Makers of bags, shoes and small leather goods must thin the edge of a piece before they fold, glue or sew it. By hand this is slow and uneven. They need a bench-mounted bell knife leather skiving machine that one seated operator can set and run through an eight-hour shift, in leather dust, without marking the grain side.

The customer's table has a 370 W motor below it, a Z-section V-belt running up to the machine, and an opening for waste. Knives and grinding wheels are the trade's standard sizes. The operator sharpens the knife in place. Belts and knife are to be covered, except where the leather is cut.

We are a small machine builder with machining, painting and assembly. We can buy castings, forgings, mouldings, sheet-metal work, gears, springs, heat treatment, plating and standard machine parts.

| Need | Target or limit |
|---|---|
| Volume | 300 a year |
| Factory cost | at most €1,200 |
| Skived width | 5 to 45 mm |
| Thickness left | 0.3 to 2.5 mm |
| Leather fed in | up to 4 mm thick |
| Leather speed, knife at 1,100 rpm | 10 to 20 m/min, and a second speed at least a quarter slower |
| Knife | 117 × 54 mm, bore 34.1 mm |
| Knife length usable for wear | at least 10 mm, set in steps of 0.1 mm or finer |
| Grinding wheel | 70 × 7 mm, bore 17 mm |
| Opening to insert work | at least 5 mm, one hand, at most 40 N |
| Push of a thick seam on whatever holds the leather down | 100 N without lifting it |
| Size over everything | 620 long, 420 deep, 500 mm high |
| Mass | at most 45 kg |

---

**What the leather asks**

The bell knife turns about a horizontal axis, and the leather crosses the top of its rim from left to right. Three things must keep their places there: the edge, something above that sets the thickness left, and something below that carries the leather in. The thinnest setting is 0.3 mm, so hundredths matter at the edge. Strength is rarely the difficulty. At 370 W and 1,100 rpm the torque is 370/115 = 3.2 N·m, and I design the drive for 3.5.

**Feeding from inside the bell**

The feed has to reach the leather right at the edge, so I put a roller in the mouth of the bell. The knife is 117 across with a 2 mm wall, which leaves an inside radius of 56.5. A bought emery barrel, 56 across and 50 long, has a crown of radius 56 and follows that curve.

A roller in fixed bearings would need resetting whenever the leather changed, by up to 4 mm. Instead it hangs in a bronze cradle on a cast swing arm. The main spring gives 5.4 N/mm × 12 mm = 65 N, which is 65 × 52/60 = 56 N at the roller. A ring outside the left cover sets the tension, and a height screw sets the rest position. A tilt lever evens the gap from end to end. A universal shaft, 76 mm between its balls, drives the roller while it floats.

At the 20 m/min limit the roller turns at 114 rpm, nearly ten times slower than the knife. With a 50 mm small pulley, one belt stage would need a pulley of about 480 mm, more than the whole depth allowed. A worm stage of 20:1 also turns the drive through the right angle I need. A round belt from 90 to 54 mm pitch diameter gives 1,100 × 90/54/20 = 92 rpm, or 16 m/min. The second step, 74 to 70, gives 10 m/min with the same belt.

**Following a knife that gets shorter**

Grinding shortens the bell, so the knife must move forward. If the pulleys moved with it, 10 mm of wear would put the 150 mm feed belt almost 4° out of line. I keep the drive shaft still and let the spindle slide, with a cross pin in the shaft's slotted socket.

The spindle runs in a steel quill with a 2 mm pitch thread. A 42-tooth worm wheel turns the quill, so one turn of the front knob moves the knife 2/42 = 0.048 mm. The wheel can travel 14 mm before it meets the bed.

A sliding quill needs clearance, and clearance lets the edge rock. A sprung bronze shoe therefore presses the quill into the bottom of its bore with 72 N/mm × 5 mm = 360 N.

For the spindle I compare 6004 ball bearings with sintered bushes. A 6004 is 42 mm across, already larger than my 40 mm quill, so quill, boss and worm wheel would all grow. The cost aim decides for bushes. The fixed drive shaft carries the belt pull and gets two 6004 ball bearings.

**Holding the thickness and letting go quickly**

The C45 foot above the edge has a hollow sole of radius 57; its hardening isn't in the model yet. It hangs on a bar in a curved arm, which leaves room for the leather. The bar's spring gives 9 N/mm × 16 mm = 144 N, above the 100 N seam load. A thickness screw rests through a small hardened roller on the eccentric nose of the lift lever, so setting and lifting share one contact. Pressing the lever through 58° lifts the foot 5.6 mm and passes dead centre at 51°, so it stays up. The hand force starts at 144 × 10/105 = 14 N before friction.

The foot pivots at its rear. A screw behind its tail sets the bevel, and a leaf spring holds the tail against that screw. For width, a slotted guide carries a sprung finger that rides on the curved work plate.

**Sharpening without a second motor**

A second motor would be the simple way to drive the grinding wheel, but it adds a motor, a switch and wiring to a cost-limited machine. I take the drive from a disc on the drive shaft through a 40 mm friction ring and a belt: 1,100 × 64/40 × 80/45 = 3,130 rpm, or 11.5 m/s at a 70 mm wheel. A knob engages the ring. A screw swings the wheel's carrier toward the bevel on a 205 mm radius. A diamond in the left cover dresses the wheel with the covers on.

**Making 300 a year**

The bed needs many bosses in a hollow body. Welding and stress-relieving them each time loses to a sand casting in grey iron with 8 mm walls, whose patterns serve every year's batch. Arm, swing arm, carrier, clutch bracket and tilt lever are also iron castings. They need draft, and stock on the machined faces. The two end covers are cast aluminium with 5 mm walls, to save mass.

The main shafts, quill and bar are turned from C45, and small fittings from free-cutting steel. The three front knobs and the pulleys are turned aluminium. The worm wheels are phosphor bronze, hobbed straight across. One case-hardened worm design serves both drives, so we make 600 of one piece. The knife cover is an investment casting with a milled lip. Plates, lever and scraper are cut from sheet. Knife, barrel, wheel, bearings, bushes, belts and standard screws are bought.

**Putting it together**

Bushes, oiler and hinges go into the bed first. The presser head is built in the arm, which is then screwed and dowelled on. The quill is screwed through the bed into its worm wheel, followed by shoe, spindle and advance worm. Next come drive shaft, feed worm and sharpener, then knife and scraper. The output shaft and its lid close the grease box. The universal shaft is pushed back against its spring while the swing arm enters from the left. Knobs, knife cover, foot, work plate, guide and end covers follow. The two tilt screws go in last, through the left cover.

**Check against the brief**

- Volume: the processes suit 300 a year; machining and assembly hours must be worked out to show it.
- Cost: not costed; it must be summed against €1,200 before release. Bushes, the shared worm, unthroated wheels and the single motor serve it.
- Width: met, 4 to 50 mm.
- Thickness left: met, 0.2 to 3.2 mm at the ends of the sole and 3.5 in the middle.
- Leather in: 4 mm needs the roller to fall about 3.6 mm and it can fall 5. Met in geometry; grip to be tested.
- Speed: met, 16 m/min at the crown and 12.7 at the roller's thinner ends; the second step is 37% slower.
- Knife and grinding wheel: met, seats of 34.06 and 16.96 mm for bores of 34.1 and 17. The sharpening screw brings the wheel onto the bevel in place.
- Wear and setting: met, 14 mm and 0.048 mm a turn.
- Opening: 5.6 mm, met. Hand force is estimated at 26 N with friction, to be tested.
- Seam load: met, at least 141 N at the lowest setting.
- Size: met, 554 × 380 × 438 mm. The ring stands 32 mm out from the left cover's wall, where it can be knocked; the cover needs a guard for it.
- Mass: met, 37.5 kg.
- Motor and belt: met, Z groove and open base.
- Covers: belts and bell are covered. One open slot for both tilt knobs would be up to 34 mm wide; ISO 13857 asks 850 mm between so wide a slot and the knife, and the whole machine is 554 mm long. The left cover therefore has two closed holes, which leave the tilt spring and the locknut only the room they need to move with the roller. The locknut moves up to 8.6 mm across its hole, so at most 10 mm stays open beside it. For that ISO 13857 asks 80 mm, and the bell is at least 88 mm from either hole. The ring's 42 mm hole and the height screw's 27 mm one leave at most 18 mm beside their screws; that asks 120 mm, and the bell is at least 140 mm away. Met by these sums; finger reach is to be tested.
- Full shift in dust: to be tested. Shielded bearings, the grease box and the oiler serve it.
- Unmarked grain: to be tested on samples.
- Seated operator: reach to ring, height screw and lift lever isn't shown and must be tried at the table.

Some weak spots stay open. The shoe holds the quill down only to about 360 × 12/66 = 65 N at the edge; above that the quill takes up its play. The bushes' 0.04 mm clearance can become about 0.08 mm at the edge. The cutting force must be measured, and a stiffer shoe spring or closer fits chosen from it. The unthroated wheels start with small contact and must bed in, and at full wear the advance wheel reaches only 2 mm past its worm's centre; the tooth pressure must be worked out. A steep bevel needs the bar raised first. The tilt screws must come out before the left cover does, and the roller's tilt is then set anew. The lift lever must be pushed fully onto its stop, or the foot can drop; the handbook must warn of it.

design.py (build123d, millimetres) builds the pieces and their assembly, and ends with product, the parts list, where each made piece names the folder of its shop programs. Its other words: bodies: what moves as one, the first standing still; joins: how the copies of a body hold; joints: a tree, each at 0 in the pose drawn; stops: copies that meet at the end of a range; loops: pins that close a linkage; couples: gears, screws, belts and cables; followers: pushed along until they touch; springs: their two ends; order: each copy with the way it comes from, and how far; show: about six seconds of the product at work; along: threaded on before the wire is fixed; bends: pressed aside as the other moves; yearly: how many are made in a year; spec: the ratings, loads, sizes and flows of such a product; turn: leaves its place by turning; tolerances: datums, sizes and fits that matter, by piece. Part 1 of 3:

FILE: design.py
"""Bell knife leather skiving machine. x = 0 is the presser's axis, y = 0 the knife's."""
from collections import namedtuple
from functools import cache
from math import acos, asin, atan, cos, degrees, pi, radians, sin, sqrt, tan

from build123d import *


X, Y, Z = Vector(1, 0, 0), Vector(0, 1, 0), Vector(0, 0, 1)
UP = (Align.CENTER, Align.CENTER, Align.MIN)
CUT = Mode.SUBTRACT
PITCH = {3: 0.5, 4: 0.7, 5: 0.8, 6: 1, 8: 1.25, 10: 1.5}
Bore = namedtuple("Bore", "kind at axis d depth pitch", defaults=[0])  # kind: drill, flat, sink, tap or ream
RUN, PRESS, PLAY = 0.04, 0.04, 0.1  # a shaft is so much under or over its hole; end play
CLOSE = 0.02  # the play of what keeps foot and edge at their distance
EDGE_BREAK, DRAFT, STOCK = 0.5, 1.5, 2  # STOCK: on the machined faces of small castings
LEAN = tan(radians(DRAFT))

# Bed and covers
DECK, AXIS, SHOULDER, WALL, ROOT_R = 150, 94, 72, 8, 3
REAR = 196
BED_LEFT, BED_RIGHT, SILL = -80, 311, -96
FLANGE_Y, FLANGE_H, FLANGE_ROOT = -84, 16, 18.5
COVER_WALL, COVER_GRIP, COVER_GAP, COVER_TOP = 5, 30, 1.5, DECK - 0.3
BELT_COVER = (396, 400.5)  # end wall, flange
END_COVER = (-122, -131)
TILT_ROOM = [((-105, -84), (67, 90.6), 9), ((-106, -86.3), (31.3, 50.5), 7.5)]  # x, z and corner radius of the holes in which tilt spring and locknut move with the roller
RIGHT_SCREWS, LEFT_SCREWS = [(-62, 40), (185, 40)], [(100, 139), (178, 139)]
SHEET, WINDOW_X, WINDOW_Y, LEDGE_Y = 2.5, (-2, 66), 62, 86
RIB_Y, SKIRT_Z, COVER_KNOB = -49, (83, 99), (31.5, 91)
SHARPEN_KNOB, CLUTCH_KNOB, KNOB_Y = (82, 52), (230, 47), -SHOULDER - 1
CLUTCH_TURN, KNOB_PIN_R, SHARPEN_BOSS_Y = 70, 13.5, -53
OILER_X = 180
PIPE_D, PIPE_WALL, PIPE_LEGS = 4, 1, [(5, 87, 8), (66, 0, 0)]  # leads from that oiler to a cored well over the quill
FIXING = [(-88, -30), (-88, 150)]  # tapped holes that hold the casting while it is milled
HINGE_X, HINGE_Y, HINGE_R, HINGE_W, HINGE_L, HINGE_T, HINGE_SCREWS = (-50, 280), 221, 9.5, 20, 52, 5, (23, 43)  # the head tips back on its table

# Work plate, knife cover and guide
PLATE_R = 55  # its crown is concentric with the knife, 1 under the roller's
PLATE_LEGS = [(25.7, 15, 3), (30.5, -41, 3), (3, 52, PLATE_R - SHEET), (3, -37, 3), (16.8, 57, 3), (16.5, 0, 0)]  # straight, then a bend's angle and inner radius
PLATE_FRONT, PLATE_HOLE = (-69, -41), 8
PLATE_REAR = [(-68, 75), (-46, 75)]
PLATE_NOTCH = (-16, 4)  # its edge before the roller; how far it reaches past the troughs
FACET = [(WINDOW_X[0], -61.5, 131.5), (54, -45, DECK), (12, -31, 144)]
HUMP = [(12, 60), (26, 63), (58, 63), (64, 56)]  # x and radius over the knife's crown
LIP_CLEAR, LIP_LAND, LIP_ANGLE, LIP_RUN, LIP_ARC = 0.3, 0.2, 30, 3.5, (-27, 35)  # the lip is milled to a feather edge that lifts the leather off the knife
HUMP_CHEEK = [(26, 29), (-4, 38)]  # behind the leather's path the flat top begins along this line
GUIDE_X, GUIDE_Y, GUIDE_T = (-34, 17), (80, 168), 5
GUIDE_SCREW, GUIDE_PIN, GUIDE_TRAVEL = (-8.5, 110), (-8.5, 95), 46
FINGER_X, FINGER_W, FINGER_ROOT, FINGER_SCREWS = -26.5, 15, 98, (85, 93)  # the fence is a sprung finger whose nose rides on the plate's crown
FINGER_LEGS = [(20, 3, 3.5), (48.8, 87, 3.5), (5.95, 0, 0)]

# Arm and presser head
HEAD_Y, HEAD_Z, HEAD_W, HEAD_TOP_W, HEAD_WAIST = 15, (205, 322), 41, 38, 262
COLUMN = (135, 125)
ARM_WAY = Vector(COLUMN[0], COLUMN[1] - HEAD_Y, 0).normalized()
ARM_SPAN = Vector(COLUMN[0], COLUMN[1] - HEAD_Y, 0).length
ARM_ROWS = [(2, 273, 28, 50), (40, 277, 45, 52), (80, 282.5, 54, 56), (114, 285, 59, 60), (143, 273.5, 62, 62), (162, 252, 64, 64),  # along, height, width, depth
            (171.5, 222, 66, 66), (ARM_SPAN, 186, 68, 68), (ARM_SPAN, DECK + 2, 70, 70)]
ARM_FOOT = (3.5, 41, 38)  # shift along the arm, half axes
ARM_WALL, ARM_SCREW_R = 8, 25.5
ARM_SCREWS = [(COLUMN[0] + ARM_SCREW_R * cos(a), COLUMN[1] + ARM_SCREW_R * sin(a)) for a in (pi / 2, pi * 7 / 6, -pi / 6)]
ARM_DOWELS = [(COLUMN[0] + ARM_SCREW_R * cos(a), COLUMN[1] + ARM_SCREW_R * sin(a)) for a in (pi / 6, pi * 5 / 6)]
HEAD_FRONT, HEAD_BORE, JAW_TOP, HOLDER_X, GIB_T = HEAD_Y - HEAD_W / 2, 22, 226, 10, 3
GIB_SCREWS = [(HEAD_Y - 5, 212), (HEAD_Y + 6, 220)]
LEFT_GIB_SCREWS, JAW_X = [GIB_SCREWS[0], (HEAD_Y + 8, 212)], HOLDER_X + GIB_T + 0.15  # the screws set the gibs off the jaws
GIB_Y, GIB_Z = (3, 31), (HEAD_Z[0], JAW_TOP - 1)
CAP_D, CAP_H, CAP_SPIGOT, BAR_D = 36, 54, 12, 14
LEVER_PIVOT, LEVER_ANGLE, LEVER_T = (13, 347), 53.5, 4
THROW, NOSE_R, LIFT_ROLLER_D = 10, 7.5, 6  # the lever's nose is an eccentric under a roller in the bar; it passes dead centre at 51 degrees
LIFT_ROLLER_Z = LEVER_PIVOT[1] + sqrt((NOSE_R + LIFT_ROLLER_D / 2) ** 2 - (LEVER_PIVOT[0] - THROW) ** 2)
LEVER_BLADE = [(-1, -8), (6, -10), (12, -4.5), (16, -7), (18, -6), (101, -8.5), (108, 2), (107.5, 8), (103.5, 9.5), (21, 5.5), (17, 5.8), (1, 6), (-3, 3.7), (-6, 0), (-6, -3)]
LEVER_WINDOWS = [[(36, -3.3), (64, -4.5), (64, 4.8), (36, 3.5)], [(68, -4.7), (99, -5.6), (104, 3), (102, 6.8), (68, 5.1)]]
CAP_SLOT, BAR_SLOT, ROLLER_SLOT, LEVER_TURN = (4.4, 335.5, 364.5), (6.6, 330, 362), (6.1, 350.5, 361), 58  # slots: width, from, to
HOLDER_Y, HOLDER_Z, PISTON_TOP, BAR_TOP = (6, 37), (195, 216), 262, 381
FOOT_PIVOT, CHEEK_R, FOOT_X, SOLE_X, SOLE_H = (25, 177), 10, (-9, -CLOSE), (-12, 3.5), 7
LEAD_IN, LEAD_ANGLE = 5.5, 30  # height and slope of the lead-in under the sole's toe
FOOT_BACK = [(-25, 174), (4, 174), (7, 182), (-6, 186), (-6, 210), (0, 210), (0, 192), (20, 187), (35, 187), (35, 169), (25, 160)]
TAIL_Y, ANGLE_SCREW, LATCH_Z, LATCH_T = 0, (-4.5, 202), 188, 1.5
LEAF_X, LEAF_W, LEAF_T, LEAF_TOP, LEAF_SCREW_Z, OIL_SCREW = -6, 11, 0.8, 251, 244.5, (-1, 257)
LEAF_LEGS = [(14, -55, 4), (3, 95, 14), (9, -60, 4), (3, 0, 0)]

# Knife, spindle and drive
KNIFE_D, KNIFE_L, KNIFE_BORE, KNIFE_WALL, KNIFE_BACK, KNIFE_BEVEL = 117, 54, 34.1, 2, 4, 20  # standard bell knife
EDGE_X, EDGE_R = 4, KNIFE_D / 2 - KNIFE_WALL
SEAT_X, SOLE_R = EDGE_X + KNIFE_L, EDGE_R + 0.5
QUILL_X, QUILL_D, QUILL_THREAD, QUILL_PITCH, QUILL_BOSS = (67, 175), 40, 36, 2, (70, 110, 128)
SHOE_X, SHOE_H = 82, 8  # a sprung shoe presses the quill into the bottom of its bore; its plug lies flush and is painted over
WELL_X, WELL_Y, WELL_LIP = 102, (-7, 7), 120  # from the well, oil passes by the relief of the quill's thread and a cross hole to both bushes
COLLAR_FLATS, THRUST_L, PEG_X = 46, 11, 170.5  # a spanner on the flats holds the spindle while the knife is changed
MODULE, WORM_D, BACKLASH, ADVANCE_TEETH, FEED_TEETH = 1.5, 18, 0.25, 42, 20
HELIX = asin(MODULE / WORM_D)
WORM_LEAD, WORM_HALF, WORM_NECK, WORM_PIN = pi * MODULE / cos(HELIX), 12, 22, 17
ADVANCE_KNOB, ADVANCE_BOSS_Y = (150, AXIS - 40.6), -81
SOCKET_X, CROSS_PIN_X, BEARINGS_X, PULLEY_X, KEY_X = 200, 216, (275, 294), 306, 338
BEARING_SEAT = 20.01  # k6, for bearings 6004-2Z
CIRCLIP_X, CIRCLIP_GROOVE = PULLEY_X + PLAY, (44.5, 1.85)  # DIN 472 42
BELT_X, MAIN_STEPS, FEED_STEPS, STEP_PITCH, FEED_CORD = 322, (90, 74), (54, 70), 12, 6
PULLEY_L, VEE_AT, VEE_W, VEE_DEPTH, VEE_ANGLE = 52, 43, 10, 10, 34  # V-belt section Z, from a motor under the table

ROLLER_D, ROLLER_L, ROLLER_X, ROLLER_CROWN, ROLLER_HUB = 56, 50, 0, EDGE_R - 0.5, 9  # the hub takes the set screw, clear of the leather
ROLLER_Z = AXIS + ROLLER_CROWN - ROLLER_D / 2
CORE_D, CORE_END = 20, ROLLER_L / 2 + 0.5  # the steel core keeps the emery off the cradle
CHEEK_Y, BRIDGE_X, CRADLE_H = (CORE_END + PLAY, 31.5), (-43, -32), 18
BALL_D, SOCKET_DEPTH, SOCKET_SLOT, SOCKET_Y = 8, 9, (3.3, 7.5), (42, 108)
BALL_SPAN, LINK_PUSH, OUTPUT_DEPTH = 76, 9.5, 29.5  # pushed back against its spring, the universal shaft frees the roller
BALLS_Y = [SOCKET_Y[0] - SOCKET_DEPTH + BALL_D / 2 + RUN + y for y in (0, BALL_SPAN)]
WORM_Y, WORM_Z, BOX_X, BOX_Y, BOX_FLOOR, BOX_D, LID_Y = 150, ROLLER_Z - 24.1, (-40, 26), 131, 141, 36, REAR - 1.5
LID_D, LID_T, LID_SPIGOT, GASKET_T, GASKET_GAP = 54, 5, 26, 1, 0.8
LID_SCREWS = [(22.5 * cos(a), 22.5 * sin(a)) for a in (pi / 4, pi * 3 / 4, pi * 5 / 4, pi * 7 / 4)]
PLUG_X, PLUG_D, PLUG_T, PLUG_SCREWS, NIPPLE_Z = -38.5, 44, 4, [(-12, -12), (12, 12)], 88
SWING_X, SWING_Z, SWING_Y, STEM_Y, STEM_X = -60, 114, (-40, 178), -18, -85
TILT_X, TILT_Y, TILT_BOSS_Y, SPRING_KNOB_Z, TILT_KNOB_Z, PAD_Y = -93, -52, (-60, -44), 76, 38, -32
LEG_Y, LEG_X, LEG_SEAT_X, HEIGHT_Z, RING_Z, LUG_X = 165, -69, -67, 36, 62, (-40, -24)
HEIGHT_Y, HEIGHT_STUD = 132, 80  # the height screw's knob stands outside the end cover
RING_WIRE, RING_R, RING_NECK, RING_TURN, RING_SHANK, RING_X = 6, 16.5, 12, 315, 84, -134
RING_BEND = degrees(acos(RING_NECK / (RING_NECK + RING_R)))
SCRAPER_Z, SCRAPER_T, SCRAPER_SCREWS = 70, 1.5, [(-32, -56), (-17, -56)]
SCRAPER = [(-39, -63), (-8, -63), (0, -49.5), (38, -49.5), (38, -34), (-20, -34), (-39, -49)]  # it ends short of the back of a worn-out knife

# Sharpener
STONE_D, STONE_T, STONE_BORE, STONE_X, STONE_Y = 70, 7, 17, -5, 92.4  # standard grinding wheel
DRESSER_X, DRESSER_SEAT_X, DRESSER_KNOB, DRESSER_HEAD, DRESSER_GAP = -128, -100, (22, 7), (12, 8), 2  # a screw in the end cover feeds a diamond face against the wheel's rim
BRACKET_Z, EYE_H, CARRIER_X, PAD_W, FLAT_Z, COLLAR_H = 26, 30, 200, 18, 13, 6.5
DISC_X, DISC_D, TRACK_R, TYRE_D, TYRE_BORE, TYRE_W, SQUEEZE = 222, 76, 32, 40, 30, 7, 0.3
COUNTER_X, COUNTER_Y, CLUTCH_POST_Y = DISC_X + TYRE_D / 2 - SQUEEZE, 0, 80
CAM_FLAT, CAM_GAP, CAM_Y = 3, 0.5, (-43, -22)  # switched on, the cam stands clear, so that spring and belt press the tyre on the disc
CLUTCH_BOSS_Y, CLUTCH_SPRING_Z, SPRING_LUG_Y = -48, 39, (14, 28)
COUNTER_PULLEY, STONE_PULLEY, STONE_CORD, STONE_BELT_Z = 80, 45, 5, 18.4
STONE_Z, TYRE_Z = AXIS - STONE_T / 2, AXIS - TRACK_R - TYRE_W / 2  # undersides of the two wheels

# Coil springs: wire, outer diameter, active coils, free length, fitted length
SPRINGS = {"Presser spring": (2.5, 20, 8, 64, 48), "Roller spring": (1.5, 12, 8, 42, 30), "Tilt spring": (1.8, 16, 5, 32, 25),
           "Carrier spring": (1.8, 14, 14, 82, STONE_Y - PAD_W / 2 - SPRING_LUG_Y[1]), "Clutch spring": (1.2, 10, 14, 64, BED_RIGHT - WALL - COUNTER_X - 13),
           "Quill spring": (2.5, 13.5, 4, 25, 20), "Link spring": (0.6, 7.5, 10, 32, 22),
           "Height spring": (1.2, 9, 18, 65, LEG_X - LUG_X[0] + HEIGHT_STUD), "Dresser spring": (1.2, 14, 7, 42, DRESSER_SEAT_X - DRESSER_X)}


def on(point, axis, side=None):
    """The place whose z runs along axis. Its x points to side: up, unless the axis is upright."""
    return Location(Plane(origin=point, x_dir=side or (X if axis.Z else Z), z_dir=axis))


def block(xs, ys, zs, mode=Mode.ADD):
    with Locations((min(xs), min(ys), min(zs))):
        Box(*(abs(b - a) for a, b in (xs, ys, zs)), align=Align.MIN, mode=mode)


def rod(point, axis, d, length, mode=Mode.ADD):
    with Locations(on(point, axis)):
        Cylinder(d / 2, length, align=UP, mode=mode)


def outline(points, radius=0):
    """A closed outline with rounded corners, in the current sketch."""
    with BuildSketch() as flat:
        Polygon(*points, align=None)
        if radius:
            fillet(flat.vertices(), radius)
    return flat.sketch


def rectangle(us, vs, radius=0):
    return outline([(us[0], vs[0]), (us[1], vs[0]), (us[1], vs[1]), (us[0], vs[1])], radius)


def drill(holes):
    """Cuts the holes. A tapped one has three pitches of core hole under its thread."""
    tools = []
    for h in holes:
        mouth = Plane(on(h.at, h.axis))
        tools.append(Solid.make_cone(h.d / 2, 0, h.d / 2, mouth) if h.kind == "sink" else Solid.make_cylinder(h.d / 2, h.depth, mouth))
        if h.kind == "tap":
            pitch = h.pitch or PITCH[h.d]
            tools.append(Solid.make_cylinder((h.d - pitch) / 2, h.depth + 3 * pitch, mouth))
    for tool in tools:
        add(tool, mode=CUT)


def steps(start, *sizes):
    """The (r, z) contour of a stepped shaft from (diameter, end) pairs. Outer edges are chamfered, but not those of grooves."""
    d = [0, *(size for size, _ in sizes), 0]
    groove = lambda k: 1 < k < len(sizes) and d[k] < min(d[k - 1], d[k + 1])
    points = []
    for k, (size, end) in enumerate(sizes, 1):
        r, a, b = size / 2, *(EDGE_BREAK * (size - d[n] > 1.5 and not groove(n)) for n in (k - 1, k + 1))
        points += [(r - a, start), (r, start + a)][not a:] + [(r, end - b), (r - b, end)][not b:]
        start = end
    return points


def turn(contour, inside=None):
    """Revolves an (r, z) contour about z. A third number is the radius of the arc that ends at that point."""
    points = [*contour, *(inside or [(0, contour[-1][1]), (0, contour[0][1])]), contour[0][:2]]
    with BuildSketch(Plane.XZ) as half:
        with BuildLine():
            for a, b in zip(points, points[1:]):
                if a[:2] != b[:2]:
                    RadiusArc(a[:2], b[:2], b[2]) if len(b) > 2 else Line(a[:2], b)
        make_face()
    revolve(half.sketch, Axis.Z)


def strip(start, heading, legs, thickness):
    """The middle line of a bent strip, in a plane across x."""
    with BuildLine() as line:
        at, way = Vector(start), Vector(heading)
        for length, angle, radius in legs:
            at = Line(at, at + way * length) @ 1
            if angle:
                arc = JernArc(at, way, radius + thickness / 2, angle)
                at, way = arc @ 1, arc % 1
    return Plane.YZ * line.wire()


PLATE_LINE = strip((LEDGE_Y - 0.5, DECK - SHEET / 2), (-1, 0), PLATE_LEGS, SHEET)
PLATE_SEAT = Plane(origin=PLATE_LINE @ 1, x_dir=X, z_dir=(PLATE_LINE % 1).cross(X)).offset(-SHEET / 2)
PLATE_SCREWS = [PLATE_SEAT.from_local_coords((x, PLATE_HOLE, 0)) for x in PLATE_FRONT]
CHAMBER_X = ROLLER_X + WORM_HALF + PLAY + 3
POSTS = [(CARRIER_X, STONE_Y), (COUNTER_X, CLUTCH_POST_Y)]
POST_Z, EYE_TOP, ARM_PAD_Z, CENTRE_FLOOR = BRACKET_Z + EYE_H, EYE_H - 2 * PLAY, DECK - 13, -66.5

BED_HOLES = [
    Bore("ream", (QUILL_BOSS[0], 0, AXIS), X, QUILL_D, QUILL_BOSS[1] - QUILL_BOSS[0]),
    Bore("tap", (QUILL_BOSS[1], 0, AXIS), X, QUILL_THREAD, 23, QUILL_PITCH),
    Bore("drill", (SHOE_X, 0, DECK), -Z, 14.5, 39), Bore("tap", (SHOE_X, 0, DECK), -Z, 16, 11, 1.5),
    Bore("flat", (PLUG_X - 4, WORM_Y, WORM_Z), X, PLUG_D + 1, 4), *[Bore("tap", (PLUG_X, WORM_Y + u, WORM_Z + v), X, 4, 10) for u, v in PLUG_SCREWS],
    Bore("ream", (PLUG_X, WORM_Y, WORM_Z), X, 26, CHAMBER_X - PLUG_X), Bore("ream", (CHAMBER_X, WORM_Y, WORM_Z), X, 16, 13),
    Bore("flat", (ROLLER_X, REAR + 3, NIPPLE_Z), -Y, 11, 3), Bore("tap", (ROLLER_X, REAR, NIPPLE_Z), -Y, 6, 8), Bore("drill", (ROLLER_X, REAR, NIPPLE_Z), -Y, 5, 42),
    *[Bore("tap", (x, REAR + 13.5, HINGE_R), -Y, 8, 22) for x in HINGE_X],
    *[Bore("tap", (LUG_X[0], LEG_Y, RING_Z), X, RING_WIRE, 18)], *[Bore("tap", (BED_LEFT, y, z), X, 6, 12) for y, z in LEFT_SCREWS],
    Bore("ream", (BED_RIGHT, 0, AXIS), -X, 42, BED_RIGHT - BEARINGS_X[0]), Bore("flat", (BEARINGS_X[0], 0, AXIS), -X, 36, 7),  # bearings 6004
    Bore("ream", (BED_RIGHT, WORM_Y, WORM_Z), -X, 16, 18), Bore("tap", (BED_RIGHT, COUNTER_Y, CLUTCH_SPRING_Z), -X, 6, 11),
    *[Bore("tap", (BED_RIGHT, y, z), -X, 6, 12) for y, z in RIGHT_SCREWS],
    *[Bore("flat", (x, y - 2, z), Y, 22, 2) for (x, z), y in ((SHARPEN_KNOB, KNOB_Y), (ADVANCE_KNOB, ADVANCE_BOSS_Y), (CLUTCH_KNOB, KNOB_Y))],
    Bore("tap", (SHARPEN_KNOB[0], KNOB_Y, SHARPEN_KNOB[1]), Y, 10, 22, 0.75), Bore("drill", (SHARPEN_KNOB[0], SPRING_LUG_Y[0], SHARPEN_KNOB[1]), Y, 9, 15),
    Bore("ream", (ADVANCE_KNOB[0], ADVANCE_BOSS_Y, ADVANCE_KNOB[1]), Y, 10, 62), Bore("ream", (CLUTCH_KNOB[0], KNOB_Y, CLUTCH_KNOB[1]), Y, 10, 31),
    Bore("tap", (SWING_X, CENTRE_FLOOR, SWING_Z), Y, 8, 21), Bore("tap", (COVER_KNOB[0], SHEET - SHOULDER, COVER_KNOB[1]), Y, 6, 11),
    Bore("flat", (ROLLER_X, REAR + 2, ROLLER_Z), -Y, LID_D + 1, REAR + 2 - LID_Y), Bore("flat", (SWING_X, REAR + 2, SWING_Z), -Y, 18, REAR + 2 - LID_Y),
    Bore("ream", (ROLLER_X, LID_Y, ROLLER_Z), -Y, BOX_D, LID_Y - BOX_FLOOR), Bore("ream", (ROLLER_X, BOX_FLOOR, ROLLER_Z), -Y, 20, 12),
    *[Bore("tap", (ROLLER_X + u, LID_Y, ROLLER_Z + v), -Y, 4, 8) for u, v in LID_SCREWS], Bore("tap", (SWING_X, LID_Y, SWING_Z), -Y, 8, 17),
    *[Bore("drill", (*p, DECK), -Z, 9, 17) for p in ARM_SCREWS], *[Bore("ream", (*p, DECK), -Z, 6, 17) for p in ARM_DOWELS],
    *[Bore("tap", (*p, DECK - SHEET), -Z, 3, 7) for p in PLATE_REAR], Bore("tap", (*GUIDE_SCREW, DECK), -Z, 5, 10),
    Bore("ream", (*GUIDE_PIN, DECK), -Z, 5, 10), Bore("ream", (OILER_X, 0, DECK), -Z, 8, 10),
    *[Bore("flat", (*p, ARM_PAD_Z - 2), Z, 16, 2) for p in ARM_SCREWS], *[Bore("tap", (*p, POST_Z), Z, 10, 19) for p in POSTS],
    *[Bore("tap", p, -PLATE_SEAT.z_dir, 4, 9) for p in PLATE_SCREWS]]
SCRAPER_HOLES = [Bore("tap", (*p, SCRAPER_Z), Z, 6, 11.5) for p in SCRAPER_SCREWS]
BOLT_HOLES = [Bore("tap", (*p, 0), Z, 8, FLANGE_ROOT + 3) for p in FIXING]
BED_BOSSES = [(ADVANCE_KNOB, -WORM_NECK - PLAY), (CLUTCH_KNOB, CLUTCH_BOSS_Y)]  # their inner ends are faced

ARM_HOLES = [
    *[Bore("tap", (*p, DECK), Z, 8, 15) for p in ARM_SCREWS], *[Bore("ream", (*p, DECK), Z, 6, 13) for p in ARM_DOWELS],
    Bore("ream", (0, HEAD_Y, HEAD_Z[1]), -Z, HEAD_BORE, HEAD_Z[1] - JAW_TOP + 2),
    Bore("tap", (LEAF_X, HEAD_FRONT, LEAF_SCREW_Z), Y, 5, 6.5), Bore("tap", (OIL_SCREW[0], HEAD_FRONT, OIL_SCREW[1]), Y, 4, 11),
    Bore("tap", (0, HEAD_Y + HEAD_W / 2, HEAD_Z[1] - CAP_SPIGOT / 2), -Y, 5, 12),
    *[Bore("tap", (s * HEAD_W / 2, *p), -s * X, 4, 9) for s, places in ((1, GIB_SCREWS), (-1, LEFT_GIB_SCREWS)) for p in places]]

COVER_HOLES = {way: [h for p in places for h in (Bore("flat", (end, *p), way * -X, 11, abs(end - seam) - COVER_GRIP),
                                                 Bore("drill", (seam + way * COVER_GRIP, *p), way * -X, 6.6, COVER_GRIP + 3))]
               for way, seam, end, places in ((1, BED_RIGHT, BELT_COVER[0], RIGHT_SCREWS), (-1, BED_LEFT, END_COVER[0], LEFT_SCREWS))}
COVER_HOLES[-1] += [Bore("flat", (END_COVER[0], LEG_Y, RING_Z), X, 42, 9), Bore("flat", (END_COVER[0], HEIGHT_Y, HEIGHT_Z + 1), X, 27, 9),
                    Bore("flat", (END_COVER[0], STONE_Y, AXIS), X, 15, DRESSER_SEAT_X - END_COVER[0]), Bore("tap", (DRESSER_SEAT_X, STONE_Y, AXIS), X, 10, BED_LEFT - DRESSER_SEAT_X + 2, 1)]
HINGE_HOLES = [Bore("tap", (0, 0, HINGE_R), X, 6, 13), *[Bore(kind, (HINGE_W / 2, y, HINGE_T), -Z, d, HINGE_T + 1) for y in HINGE_SCREWS for kind, d in (("drill", 5.5), ("sink", 11))]]  # for the table's 5 mm screws
GUIDE_HOLES = [Bore("tap", (FINGER_X, y, GUIDE_T), -Z, 3, GUIDE_T + 1) for y in FINGER_SCREWS]
PLATE_HOLES = [Bore("sink", (*p, DECK), -Z, 6.8, 0) for p in PLATE_REAR]
GIB_HOLES = [Bore("drill", (0, *p), X, 2.6, GIB_T + 1) for p in (*GIB_SCREWS, LEFT_GIB_SCREWS[1])]  # for the screws' dog points
HOLDER_PIN_Z = HOLDER_Z[1] - 5
HOLDER_HOLES = [Bore("ream", (0, *FOOT_PIVOT), X, 8, 12), Bore("tap", (0, FOOT_PIVOT[0], LATCH_Z), X, 4, 12),
                Bore("ream", (0, HEAD_Y, HOLDER_Z[1]), -Z, 12, 10), Bore("drill", (HOLDER_X, HEAD_Y, HOLDER_PIN_Z), -X, 3, 21),
                Bore("drill", (ANGLE_SCREW[0], HOLDER_Y[0], ANGLE_SCREW[1]), Y, 5.5, 17), Bore("tap", (ANGLE_SCREW[0], HOLDER_Y[1], ANGLE_SCREW[1]), -Y, 5, 16)]
FOOT_HOLES = [Bore("ream", (FOOT_X[0], *FOOT_PIVOT), X, 8, 14), Bore("flat", (FOOT_X[0], *FOOT_PIVOT), X, 13, 3)]
CRADLE_HOLES = [Bore("ream", (ROLLER_X, CHEEK_Y[1], 0), -Y, 10, 2 * CHEEK_Y[1] + ROLLER_HUB + 2), Bore("ream", (BRIDGE_X[0], STEM_Y, 0), X, 10, 12),
                *[Bore("drill", (ROLLER_X, y, CRADLE_H / 2), -Z, 2, 5) for y in (sum(CHEEK_Y) / 2, -sum(CHEEK_Y) / 2 - ROLLER_HUB)]]  # oil holes
SWING_HOLES = [*[Bore("flat", (x - way.X * STOCK, STEM_Y, ROLLER_Z), way, 28, STOCK + PLAY) for x, way in ((STEM_X, X), (BRIDGE_X[0], -X))],
               Bore("ream", (STEM_X + PLAY, STEM_Y, ROLLER_Z), X, 12, 46), Bore("drill", (LEG_X, LEG_Y, RING_Z), X, 8.5, 22),
               Bore("flat", (LEG_X, LEG_Y, RING_Z), X, 12.5, LEG_SEAT_X - LEG_X),
               Bore("tap", (LEG_X, HEIGHT_Y, HEIGHT_Z), X, 6, 22), Bore("tap", (TILT_X, PAD_Y, SPRING_KNOB_Z), Y, 6, 16),
               *[Bore("flat", (TILT_X, PAD_Y - 3, z), Y, 12, 3) for z in (SPRING_KNOB_Z, TILT_KNOB_Z)],
               *[h for y, way in zip(SWING_Y, (Y, -Y)) for h in (Bore("drill", (SWING_X, y, SWING_Z), way, 2.5, 6), Bore("sink", (SWING_X, y, SWING_Z), way, 7.5, 0))]]
TILT_HOLES = [Bore("flat", (STEM_X + STOCK, STEM_Y, ROLLER_Z), -X, 26, STOCK), *[Bore("flat", (TILT_X, TILT_BOSS_Y[0] - STOCK, z), Y, 20, STOCK) for z in (SPRING_KNOB_Z, TILT_KNOB_Z)],
              Bore("ream", (STEM_X, STEM_Y, ROLLER_Z), -X, 12, 19), Bore("tap", (TILT_X, STEM_Y, ROLLER_Z + 12), -Z, 5, 9),
              Bore("drill", (TILT_X, TILT_BOSS_Y[0], SPRING_KNOB_Z), Y, 11, 18), Bore("tap", (TILT_X, TILT_BOSS_Y[0], TILT_KNOB_Z), Y, 6, 19)]
CARRIER_REACH, CLUTCH_REACH, CARRIER_PAD = CARRIER_X - STONE_X, CLUTCH_POST_Y - COUNTER_Y, CARRIER_X - SHARPEN_KNOB[0]
CLUTCH_NOSE = (CLUTCH_POST_Y - CAM_Y[0] - 2, COUNTER_X - CLUTCH_KNOB[0] - CAM_FLAT - CAM_GAP)  # its tip, and its working face
HOUSING_H = {CARRIER_REACH: STONE_Z - COLLAR_H - BRACKET_Z, CLUTCH_REACH: TYRE_Z - COLLAR_H - BRACKET_Z}
BRACKET_HOLES = {reach: [Bore("ream", (0, 0, EYE_TOP), -Z, 12, EYE_H + 3), Bore("ream", (reach, 0, high), -Z, 18, high + 3)] for reach, high in HOUSING_H.items()}
BRACKET_HOLES[CARRIER_REACH].append(Bore("drill", (CARRIER_PAD, PAD_W / 2, SHARPEN_KNOB[1] - BRACKET_Z), -Y, 9.5, PAD_W + 1))
BRACKET_HOLES[CLUTCH_REACH].append(Bore("flat", (CLUTCH_REACH, 17, CLUTCH_SPRING_Z - BRACKET_Z), -Y, 11, 4))

# Turned pieces: contour, holes, and threads as (diameter, pitch, from, to)
Turned = namedtuple("Turned", "contour holes threads", defaults=[(), ()])
along = lambda kind, z, way, d, depth, pitch=0: Bore(kind, (0, 0, z), way * Z, d, depth, pitch)
across = lambda kind, r, z, d, depth: Bore(kind, (r, 0, z), -X, d, depth)
cord_rim = lambda pitch_d: pitch_d + 4
BAR_LEN = BAR_TOP - HOLDER_Z[1]
BALL_NECK, LINK_NECK = sqrt((BALL_D / 2) ** 2 - 2.5**2), 17
ROLLER_END = ROLLER_D / 2 - ROLLER_CROWN + sqrt(ROLLER_CROWN**2 - (ROLLER_L / 2) ** 2)
KNOB = [(9.5, 0), (10, 0.5), (10, 11), (17.5, 11), (18, 11.5), (18, 23), (16, 25, -2)]
KNOB_DEPTH = 17
KNOB_HOLES = [along("ream", 0, 1, 10, KNOB_DEPTH), across("tap", 10, 5.5, 5, 7)]
WHEEL_D = {teeth: MODULE * teeth / cos(HELIX) for teeth in (ADVANCE_TEETH, FEED_TEETH)}
WHEEL_FACE = {ADVANCE_TEETH: (-8, 16), FEED_TEETH: (-6, 6)}
WORM_SHAFT_X, SHARPEN_Y, OUTPUT_END = -35, KNOB_Y - KNOB_DEPTH - 1, 182
CAP = Turned(steps(-CAP_SPIGOT, (HEAD_BORE - RUN, 0), (CAP_D, CAP_H)), [along("ream", -CAP_SPIGOT, 1, BAR_D, CAP_H + CAP_SPIGOT + 1),
             Bore("flat", (LEVER_PIVOT[0], -16, LEVER_PIVOT[1] - HEAD_Z[1]), Y, 8, 6), Bore("ream", (LEVER_PIVOT[0], -10, LEVER_PIVOT[1] - HEAD_Z[1]), Y, 5, 26)])
BAR = Turned(steps(-9, (12 + PRESS, 0), (18, 10), (HEAD_BORE - RUN, PISTON_TOP - HOLDER_Z[1]), (BAR_D - RUN, BAR_LEN)),
             [along("drill", BAR_LEN, -1, 6.6, 8), along("tap", BAR_LEN - 8, -1, 6, 15), across("drill", 6.1, HOLDER_PIN_Z - HOLDER_Z[1], 3, 13)])
FOOT_PIN = Turned(steps(FOOT_X[0], (12.5, FOOT_X[0] + 3), (8 + PRESS, -1), (8 - CLOSE, HOLDER_X - 2 * PLAY), (5, HOLDER_X + LATCH_T + PLAY), (8 - CLOSE, HOLDER_X + 3.5)))
WASHER = Turned(steps(0, (40, 6)), [along("drill", 6, -1, 8.5, 7), along("sink", 6, -1, 18, 0)])
SPINDLE = Turned(steps(-3.5, (KNIFE_BORE - RUN, 0), (50, 6 - CLOSE), (20 - RUN, 119), (13.5, 122), (16, 139), (12, 166)),
                 [along("tap", -3.5, 1, 8, 22), across("ream", 6, CROSS_PIN_X - SEAT_X, 4, 13)], [(16, 1.5, 139, 122)])
THRUST_COLLAR = Turned(steps(0, (30, THRUST_L)), [along("tap", 0, 1, 16, THRUST_L + 3, 1.5), across("drill", 15, THRUST_L / 2, 4, 4)])  # screwed up to its bush and locked, it sets the knife's end play
QUILL = Turned(steps(0, (QUILL_D - RUN, 41), (33, 45), (QUILL_THREAD, 75), (32 - RUN, 108)),
               [along("flat", 108, -1, 22, 109), along("ream", 0, 1, 26, 20), along("ream", 108, -1, 26, 17),
                across("drill", 16.5, 43, 3, 34), across("drill", 16, PEG_X - QUILL_X[0], 4.1, 5)], [(QUILL_THREAD, QUILL_PITCH, 75, 45)])
SHOE = Turned(steps(0, (14.3, SHOE_H)))
ADVANCE_WHEEL = Turned(steps(WHEEL_FACE[ADVANCE_TEETH][0], (WHEEL_D[ADVANCE_TEETH] + 2 * MODULE, WHEEL_FACE[ADVANCE_TEETH][1]), (48, 25)),
                       [along("ream", WHEEL_FACE[ADVANCE_TEETH][0], 1, 32, 34), across("tap", 24, PEG_X - ADVANCE_KNOB[0], 4, 10)])  # the screw seats on its head, and keys the wheel to the quill
FEED_WHEEL = Turned(steps(WHEEL_FACE[FEED_TEETH][0], (WHEEL_D[FEED_TEETH] + 2 * MODULE, WHEEL_FACE[FEED_TEETH][1]), (26, 16)),
                    [along("ream", 16, -1, 14, 23), across("tap", 13, 11, 5, 8)])
WORM = Turned([(7, -WORM_HALF), (WORM_D / 2 + MODULE, 2 - WORM_HALF), (WORM_D / 2 + MODULE, WORM_HALF - 2), (7, WORM_HALF), (7, WORM_NECK - EDGE_BREAK), (7 - EDGE_BREAK, WORM_NECK)],
              [along("ream", WORM_NECK, -1, 10, 35), across("drill", 7, WORM_PIN, 3, 15)])
ADVANCE_END = KNOB_DEPTH + PLAY - ADVANCE_BOSS_Y
ADVANCE_SHAFT = Turned(steps(-10, (10 - RUN, ADVANCE_END)), [along("tap", ADVANCE_END, -1, 5, 11), across("drill", 5, WORM_PIN, 3, 11)])
WORM_SHAFT = Turned(steps(0, (10 - RUN, 352 - WORM_SHAFT_X)), [across("drill", 5, ROLLER_X - WORM_PIN - WORM_SHAFT_X, 3, 11)])
PLUG_L = ROLLER_X - WORM_NECK - 3 * PLAY - PLUG_X
WORM_PLUG = Turned(steps(-PLUG_T, (PLUG_D, 0), (26 - RUN, PLUG_L)), [along("ream", PLUG_L, -1, 10, 14), *[Bore("drill", (u, -v, -PLUG_T), Z, 4.5, PLUG_T + 1) for u, v in PLUG_SCREWS]])
WORM_LID = Turned(steps(-LID_T, (LID_D, 0), (BOX_D - RUN, LID_SPIGOT)), [along("ream", LID_SPIGOT, -1, 20, 16), *[Bore("drill", (*p, -LID_T), Z, 4.5, LID_T + 1) for p in LID_SCREWS]])
DRIVE_SHAFT = Turned(steps(0, (20 - RUN, 70), (25, BEARINGS_X[0] - SOCKET_X), (BEARING_SEAT, PULLEY_X - SOCKET_X), (20 - RUN, 157)),
                     [along("drill", 0, 1, 12.5, 28), along("tap", 157, -1, 8, 22)])
DRIVE_SLOT, KEY = (4.3, 21), (6, 28)
SPACER_L = BEARINGS_X[1] - BEARINGS_X[0] - 12
SPACER = Turned(steps(0, (26, SPACER_L)), [along("ream", 0, 1, 20.1, SPACER_L + 1)])
MAIN_PULLEY = Turned(steps(SPACER_L, (36, 10), (cord_rim(MAIN_STEPS[0]), 10 + STEP_PITCH), (cord_rim(MAIN_STEPS[1]), PULLEY_L)), [along("ream", PULLEY_L, -1, 20, PULLEY_L - SPACER_L + 1)])
FEED_PULLEY = Turned(steps(-8 + PLAY, (20, -STEP_PITCH / 2), (cord_rim(FEED_STEPS[0]), STEP_PITCH / 2), (cord_rim(FEED_STEPS[1]), 1.5 * STEP_PITCH), (26, 30)),
                     [along("ream", -8 + PLAY, 1, 10, 39), across("tap", 13, 25, 5, 10)])
SHEAVES = {d: Turned(steps(-4.5, (cord_rim(d), 4.5), (24, 12.5)), [along("ream", -4.5, 1, 12, 18), across("tap", 12, 8.5, 4, 8)]) for d in (COUNTER_PULLEY, STONE_PULLEY)}
DISC = Turned(steps(-10, (DISC_D, 0), (34, 14)), [along("ream", -10, 1, 20, 25), across("tap", 17, 9, 6, 9)])
STONE_SPINDLE = Turned(steps(6 - STONE_Z, (12 - RUN, 3 - COLLAR_H + PLAY), (30, 0), (STONE_BORE - RUN, 6), (8.4, 8), (10, 15)), (), [(10, 1, 15, 8)])  # grinding tightens its nut
STONE_NUT = Turned(steps(0, (30, 8)), [along("flat", 0, 1, 21, 1), along("tap", 8, -1, 10, 10, 1), across("drill", 15, 4.5, 4, 6)])  # bears clear of the wheel's bore, and lifts off under the universal shaft
DRESSER_L = STONE_X - STONE_D / 2 - DRESSER_GAP - DRESSER_HEAD[1] - DRESSER_X
DRESSER_SCREW = Turned(steps(-DRESSER_KNOB[1], (DRESSER_KNOB[0], 0), (10 - RUN, 16), (8.5, 19), (10, DRESSER_L)), [along("tap", DRESSER_L, -1, 5, 10)], [(10, 1, DRESSER_L, 19)])
COUNTER_SPINDLE = Turned(steps(6 - TYRE_Z, (12 - RUN, 3 - COLLAR_H + PLAY), (33, 0), (TYRE_BORE - PLAY, TYRE_W)))
SHARPEN_SCREW = Turned(steps(0, (10 - RUN, 16), (8.5, 18), (10, 46), (8, 206)), (), [(10, 0.75, 46, 18), (8, 1.25, 206, 186)])
CLUTCH_SHAFT = Turned(steps(KNOB_Y - 16, (10 - RUN, CLUTCH_BOSS_Y + PLAY), (7, CLUTCH_BOSS_Y + PLAY + 1), (10 - RUN, CAM_Y[1])))
PLAIN_KNOB = Turned(KNOB, KNOB_HOLES)
CLUTCH_DIAL = Turned(KNOB, [*KNOB_HOLES, Bore("ream", (-KNOB_PIN_R, 0, 11), Z, 5, 11)])
ADVANCE_DIAL = Turned(KNOB, [along("flat", 0, 1, 10, KNOB_DEPTH), KNOB_HOLES[1], along("flat", 25, -1, 11.5, 5), along("drill", 20, -1, 5.5, 4), Bore("drill", (KNOB_PIN_R * cos(pi / 4), KNOB_PIN_R * sin(pi / 4), 25), -Z, 4, 5)])
HUB_END = -CORE_END - ROLLER_HUB
ROLLER_CORE = Turned(steps(HUB_END, (23, -ROLLER_L / 2), (CORE_D - PLAY, CORE_END)), [along("ream", CORE_END, -1, 10, CORE_END - HUB_END + 1), across("tap", 11.5, HUB_END + ROLLER_HUB / 2, 5, 9)])
ROLLER_AXLE = Turned(steps(-CHEEK_Y[1] - ROLLER_HUB - 1, (10 - RUN, CHEEK_Y[1] + PLAY), (14, SOCKET_Y[0])), [along("flat", SOCKET_Y[0], -1, BALL_D + PLAY, SOCKET_DEPTH)])
OUTPUT_SHAFT = Turned(steps(0, (14 - RUN, OUTPUT_END - SOCKET_Y[1])), [along("flat", 0, 1, BALL_D + PLAY, OUTPUT_DEPTH)])
LINK = Turned([(0, -BALL_D / 2), (BALL_D / 2, 0, -BALL_D / 2), (2.5, BALL_NECK, -BALL_D / 2), (2.5, LINK_NECK), (BALL_D / 2, LINK_NECK + 1.5), (BALL_D / 2, BALL_SPAN - LINK_NECK - 1.5),
               (2.5, BALL_SPAN - LINK_NECK), (2.5, BALL_SPAN - BALL_NECK), (BALL_D / 2, BALL_SPAN, -BALL_D / 2), (0, BALL_SPAN + BALL_D / 2, -BALL_D / 2)],
              [across("ream", BALL_D / 2, z, 3, 9) for z in (0, BALL_SPAN)])
STEM = Turned(steps(STEM_X - 16, (12 - RUN, BRIDGE_X[0]), (10 + PRESS, BRIDGE_X[1] - 0.5)))


def section(wall=0, stock=0):
    """The bed across x: its outside with the foot flange, or the room inside a wall."""
    r, top, floor = SHOULDER - wall, DECK - wall + stock, -3 if wall else -stock
    front, rear = (lambda z: -r - (AXIS - z) * LEAN * 0.8), (lambda z: REAR - wall + (DECK - z) * LEAN * 0.8)
    crease, out = (-sqrt(r**2 - (top - AXIS) ** 2), top), front(0) - FLANGE_Y
    with BuildSketch(Plane.YZ) as cut:
        with BuildLine():
            side = lambda y, way: [(y(FLANGE_ROOT), FLANGE_ROOT), (y(FLANGE_H) + way * out, FLANGE_H), (y(floor) + way * out, floor)] if not wall else [(y(floor), floor)]
            Polyline((-r, AXIS), *side(front, -1), *side(rear, 1)[::-1], (rear(top), top), crease)
            RadiusArc(crease, (-r, AXIS), -r)
        make_face()
        fillet([v for v in cut.vertices() if v.Y in (FLANGE_H, FLANGE_ROOT)] if not wall else cut.vertices().sort_by(Axis.Y)[-2:], 3)
    return cut.sketch


def knob_boss():
    """The boss under the advance knob, blended into a patch of the front wall."""
    x, z = ADVANCE_KNOB
    wall = Plane((x, PLAY - SHOULDER - AXIS * LEAN * 0.8, 0), X, (0, -1, LEAN * 0.8))
    with BuildPart() as boss:
        extrude(wall * rectangle((-35, 35), (1, z + 33)), -3)
        with BuildSketch(wall):
            with BuildLine():
                Polyline((-19.5, z + 1.5), (-22.5, 9), (22.5, 9), (19.5, z + 1.5))
                TangentArc((19.5, z + 1.5), (-19.5, z + 1.5), tangent=(-3, z - 7.5))
            make_face()
        extrude(amount=9.5, taper=10)
        root = next(wire for face in boss.faces() for wire in face.inner_wires())
        fillet([e for e in root.edges() if e.center().Z > FLANGE_ROOT], 6)
        fillet([e for e in boss.faces().sort_by(Axis.Y)[0].edges() if e.center().Z > FLANGE_ROOT], 2.5)
    return boss.part

@cache
def bed_outside(stock=0):
    with BuildPart() as bed:
        extrude(section(0, stock), 2 * BED_RIGHT, both=True)
        lean = lambda z: stock and stock + (DECK + stock - z) * LEAN * 0.8
        ends = [(SILL - LEAN * FLANGE_H, -stock), (BED_RIGHT + lean(-stock), -stock), (BED_RIGHT + lean(DECK + stock), DECK + stock),
                (BED_LEFT - lean(DECK + stock), DECK + stock), (BED_LEFT - lean(FLANGE_ROOT), FLANGE_ROOT), (SILL, FLANGE_ROOT)]
        extrude(Plane.XZ * outline(ends), 2 * REAR, both=True, mode=Mode.INTERSECT)
        add(knob_boss())
    return bed.part

@cache
def bed_room(stock=0):
    """The hollow of the bed, around its bosses and ribs."""
    left, end = BED_LEFT - 40, BED_RIGHT - WALL
    with BuildPart() as room:
        extrude(section(WALL).moved(Pos(end)), end - BED_LEFT + 30, dir=-X)
        fillet(room.faces().sort_by(Axis.X)[-1].edges().filter_by_position(Axis.Z, 0, DECK), ROOT_R - 0.5)
        for xs, ys, zs in (((left, BED_LEFT + 6), (FLANGE_Y, 2 * REAR), (-9, FLANGE_ROOT)), ((left, WINDOW_X[0] - 6), (FLANGE_Y, RIB_Y), (AXIS + 6, DECK)),  # sill, front rib
                           ((COVER_KNOB[0] - 12, COVER_KNOB[0] + 12), (FLANGE_Y, -KNIFE_D / 2 - 2.5), (SKIRT_Z[0], DECK)),
                           (BOX_X, (BOX_Y, REAR), (WORM_Z - 20, DECK)), ((QUILL_BOSS[0], QUILL_BOSS[0] + WALL), (FLANGE_Y, REAR), (WORM_Z + 14, DECK))):
            block(xs, ys, zs, CUT)
            fillet(room.edges(Select.NEW), ROOT_R)
        for at, way, d, length in (*[((x, y + stock * (y != SHARPEN_BOSS_Y), z), -Y, 23, SHOULDER + y) for (x, z), y in ((SHARPEN_KNOB, SHARPEN_BOSS_Y), *BED_BOSSES)],
                                   ((SWING_X, REAR, SWING_Z), -Y, 22, 14), ((*COLUMN, DECK), -Z, 76, DECK - ARM_PAD_Z + 2), *[((*p, DECK), -Z, 28, DECK - POST_Z + stock) for p in POSTS]):
            rod(at, way, d, length, CUT)
            fillet(room.edges(Select.NEW), ROOT_R)
        for xs, y, z, d in ((QUILL_BOSS[::2], 0, AXIS, 56), ((BEARINGS_X[0] - 5, BED_RIGHT), 0, AXIS, 58), ((BED_RIGHT - 16, BED_RIGHT), WORM_Y, WORM_Z, 28),  # hang from the deck
                            *[((left, BED_LEFT + 20), *p, 16) for p in LEFT_SCREWS]):
            extrude(Plane.YZ.offset(xs[0]) * rectangle((y - d / 2, y + d / 2), (z - d / 2, 2 * DECK), d / 2 - 0.1), xs[1] - xs[0], dir=X, mode=CUT)
            if d > 20:
                fillet([e for e in room.edges(Select.NEW) if e.center().X > QUILL_BOSS[0] + 2 * WALL], ROOT_R - 1)
        for p in RIGHT_SCREWS:
            rod((BED_RIGHT, *p), -X, 18, 20, CUT)
        block((SCRAPER[0][0] - 1, WINDOW_X[0] - 6), (FLANGE_Y, RIB_Y), (SCRAPER_Z - stock, DECK), CUT)
        block(LUG_X, (LEG_Y - 11, REAR), (HEIGHT_Z - 11, DECK), CUT)
        block(LUG_X, (HEIGHT_Y - 8, REAR), (HEIGHT_Z - 11, HEIGHT_Z + 11), CUT)
        block((QUILL_BOSS[0], SHARPEN_KNOB[0] + 12), SPRING_LUG_Y, (SHARPEN_KNOB[1] - 12, AXIS), CUT)
        block((WELL_X, QUILL_BOSS[2] + ROOT_R), WELL_Y, (WELL_LIP, DECK - WALL))
        block((WELL_X, QUILL_BOSS[1]), WELL_Y, (WELL_LIP - 10, WELL_LIP))
    return room.part


def make_bed():
    with BuildPart() as bed:
        add(bed_outside())
        add(bed_room(), mode=CUT)
        extrude(window(), DECK, dir=Z, mode=CUT)
        extrude(ledge(), DECK, dir=Z, mode=CUT)
        with Locations(PLATE_SEAT):
            block((BED_LEFT - 9, WINDOW_X[0] + 9), (-0.3, 40), (0, 20), CUT)
        for recess in (skirt_seat(), centre_recess(), stop_slot()):
            extrude(recess, 9, dir=-Y, mode=CUT)
        rod((CIRCLIP_X, 0, AXIS), X, *CIRCLIP_GROOVE, CUT)
        drill(BED_HOLES + SCRAPER_HOLES + BOLT_HOLES)
    return bed.part


def window():
    """The opening over the knife and the roller."""
    (left, right), end, front = WINDOW_X, BED_LEFT - 30, FLANGE_Y - 10
    with BuildSketch(Plane.XY.offset(SKIRT_Z[1])) as flat:
        Polygon((end, RIB_Y), (left, RIB_Y), (left, front), (right, front), (right, WINDOW_Y), (end, WINDOW_Y), align=None)
        fillet(flat.vertices().sort_by_distance((right, WINDOW_Y))[0], 9)
    return flat.sketch


def ledge():
    """The seat of the work plate and the knife cover, behind the window."""
    return Pos(0, 0, DECK - SHEET) * rectangle((BED_LEFT - 20, WINDOW_X[1]), (WINDOW_Y - 20, LEDGE_Y), 9)


def skirt_seat(gap=0, top=SKIRT_Z[1] + 5):
    return Plane.XZ.offset(SHOULDER - SHEET) * rectangle((WINDOW_X[0] + gap, WINDOW_X[1] - gap), (SKIRT_Z[0] + gap, top), 2.5)


def centre_recess():
    with BuildSketch(Plane.XZ.offset(-CENTRE_FLOOR)) as recess:
        SlotCenterPoint((SWING_X, SWING_Z + 6), (SWING_X, SWING_Z), 13)
    return recess.sketch


def stop_slot():
    with BuildSketch(Plane.XZ.offset(SHOULDER - 3)) as slot:
        with BuildLine() as arc:
            CenterArc(CLUTCH_KNOB, KNOB_PIN_R, 90 - CLUTCH_TURN / 2, CLUTCH_TURN)
        SlotArc(arc.wire(), 5.4)
    return slot.sketch


@cache
def cover_solid(way, wall=0, stock=0):
    """The outside of the belt cover (way 1) or of the end cover (way -1), or its room."""
    seam, (end, flange), screws = (BED_RIGHT, BELT_COVER, RIGHT_SCREWS) if way > 0 else (BED_LEFT, END_COVER, LEFT_SCREWS)
    x, lean = (lambda z: end - way * (wall + (z - FLANGE_ROOT) * LEAN * 0.8)), lambda z: seam - way * (25 if wall else stock and stock + (DECK - z) * LEAN * 0.8)
    foot = [(x(-9), -9)] if wall else [(x(FLANGE_ROOT), FLANGE_ROOT), (flange - way * FLANGE_H * LEAN, FLANGE_H), (flange, -stock)]
    with BuildPart() as solid:
        extrude(section(wall, stock), 2 * BED_RIGHT, both=True)
        with BuildSketch(Plane.XZ) as side:
            Polygon((x(COVER_TOP), COVER_TOP), *foot, (lean(foot[-1][1]), foot[-1][1]), (lean(COVER_TOP), COVER_TOP), align=None)
            fillet([v for v in side.vertices() if v.Y > 0 and way * (v.X - seam) > 20], 2.5)
        extrude(amount=2 * REAR, both=True, mode=Mode.INTERSECT)
        if wall:
            fillet(solid.faces().sort_by(Axis.X)[-(way > 0)].edges().filter_by_position(Axis.Z, 0, DECK), ROOT_R - 0.5)
            for y, z in screws:
                rod((seam - way * 30, y, z), way * X, 20, 120, CUT)
            if way < 0:
                rod((seam + 30, STONE_Y, AXIS), -X, 22, 120, CUT)  # boss of the dresser
        if way < 0:
            with Locations(PLATE_SEAT.offset(SHEET - wall)):  # follows the work plate
                block((2 * end, 0), (-9, 40), (0, 20), CUT)
    return solid.part


def make_cover(way):
    with BuildPart() as cover:
        add(cover_solid(way))
        add(cover_solid(way, COVER_WALL), mode=CUT)
        if way < 0:
            for hole in TILT_ROOM:
                extrude(Plane.XZ.offset(45) * rectangle(*hole), 45, dir=-Y, mode=CUT)
            block((SILL - COVER_GAP, 0), (-REAR, 2 * REAR), (-1, FLANGE_ROOT + 1), CUT)
        drill(COVER_HOLES[way])
    return cover.part


def make_belt_cover():
    return make_cover(1)


def make_end_cover():
    return make_cover(-1)


def hinge_side():
    with BuildSketch(Plane.YZ) as side:
        Polygon((0, 0), (HINGE_L, 0), (HINGE_L, HINGE_T), (HINGE_R, HINGE_T), (HINGE_R, HINGE_R), (0, HINGE_R), align=None)
        with Locations((0, HINGE_R)):
            Circle(HINGE_R)
        fillet(side.vertices().sort_by_distance((HINGE_R, HINGE_T))[0], 4.2)
    return side.sketch


def make_hinge_leaf():
    with BuildPart() as leaf:
        extrude(hinge_side(), HINGE_W, dir=X)
        drill(HINGE_HOLES)
    return leaf.part


def make_oil_pipe():
    with BuildPart() as pipe:
        with BuildSketch():
            Circle(PIPE_D / 2)
            Circle(PIPE_D / 2 - PIPE_WALL, mode=CUT)
        sweep(path=strip((0, 0), (0, -1), PIPE_LEGS, 0))
    return pipe.part


def arm_tube(wall=0):
    """The bend of the arm, or the room in it."""
    points = [ARM_WAY * u + (0, HEAD_Y, z) for u, z, _, _ in ARM_ROWS]
    spine = Edge.make_spline(points, [ARM_WAY + Z * 0.09, -Z])
    sizes = Edge.make_spline([(9000 * spine.param_at_point(p), *row[2:]) for p, row in zip(points, ARM_ROWS)])
    sections = []
    for t in (k / 15 for k in range(16)):
        size = [min(s - 2 * wall, 20 + 70 * t, 34 + 110 * (1 - t) ** 2) if wall else s for s in tuple(sizes @ t)[1:]]
        sections.append(Wire.make_ellipse(max(size[0], 14) / 2, size[1] / 2, Plane(spine @ t, x_dir=Z.cross(ARM_WAY), z_dir=spine % t)))
    return Solid.make_loft(sections)


@cache
def arm_outside(stock=0):
    with BuildPart() as arm:
        for z, width in ((HEAD_Z[0] - stock, HEAD_W), (HEAD_WAIST, HEAD_W), (HEAD_Z[1] + stock, HEAD_TOP_W)):
            with BuildSketch(Plane((0, HEAD_Y, z))):
                RectangleRounded(width, width, 10)
        loft(ruled=True)
        extrude(Plane.YZ * outline([(HEAD_FRONT - 1, 241), (HEAD_FRONT - 1, 201), (HEAD_FRONT + 9, 201)]), HEAD_W, both=True, mode=CUT)
        add(arm_tube())
        fillet([e for e in arm.edges(Select.NEW) if e.geom_type == GeomType.BSPLINE], 6)
        for z, shift, *radii in ((DECK - stock, *ARM_FOOT), (DECK + 1.5, *ARM_FOOT), (DECK + 9, 0, 33, 33.5)):
            with BuildSketch(Plane(Vector(*COLUMN, z) + ARM_WAY * shift, x_dir=ARM_WAY, z_dir=Z)):
                Ellipse(*radii)
        loft(ruled=True)
    return arm.part


@cache
def arm_room():
    """The cored hollow, open at the foot and through the top of the head."""
    with BuildPart() as room:
        add(arm_tube(ARM_WALL))
        rod((*COLUMN, DECK - 25), Z, 33, 30)
        rod((0, HEAD_Y, ARM_ROWS[0][1] - 9), Z, 19, 80)
    return room.part


def make_arm():
    with BuildPart() as arm:
        add(arm_outside())
        add(arm_room(), mode=CUT)
        block((-JAW_X, JAW_X), (HEAD_Y - HEAD_W, HEAD_Y + HEAD_W), (DECK, JAW_TOP), CUT)
        drill(ARM_HOLES)
    return arm.part


def make_work_plate():
    xs = (BED_LEFT + 0.5, WINDOW_X[0] - 0.3)
    with BuildPart() as plate:
        with BuildSketch(Plane(PLATE_LINE @ 0 + X * sum(xs) / 2, x_dir=X, z_dir=-Y)):
            Rectangle(xs[1] - xs[0], SHEET)
        sweep(path=PLATE_LINE.moved(Pos(sum(xs) / 2)))
        x, past = PLATE_NOTCH
        rear, front = (PLATE_LINE.order_edges()[k] for k in (2, 8))
        for trough, way in ((rear @ 1, rear % 1), (front @ 0, -(front % 0))):  # the notch is cut square to each slope
            extrude(Plane(trough, X, X.cross(way)) * rectangle((x, 9), (-past, 40), 3), 25, both=True, mode=CUT)
        drill([*PLATE_HOLES, *[h._replace(kind="drill", d=3.4, depth=4) for h in PLATE_HOLES], *[Bore("drill", p, PLATE_SEAT.z_dir, 4.5, 4) for p in PLATE_SCREWS]])
    return plate.part
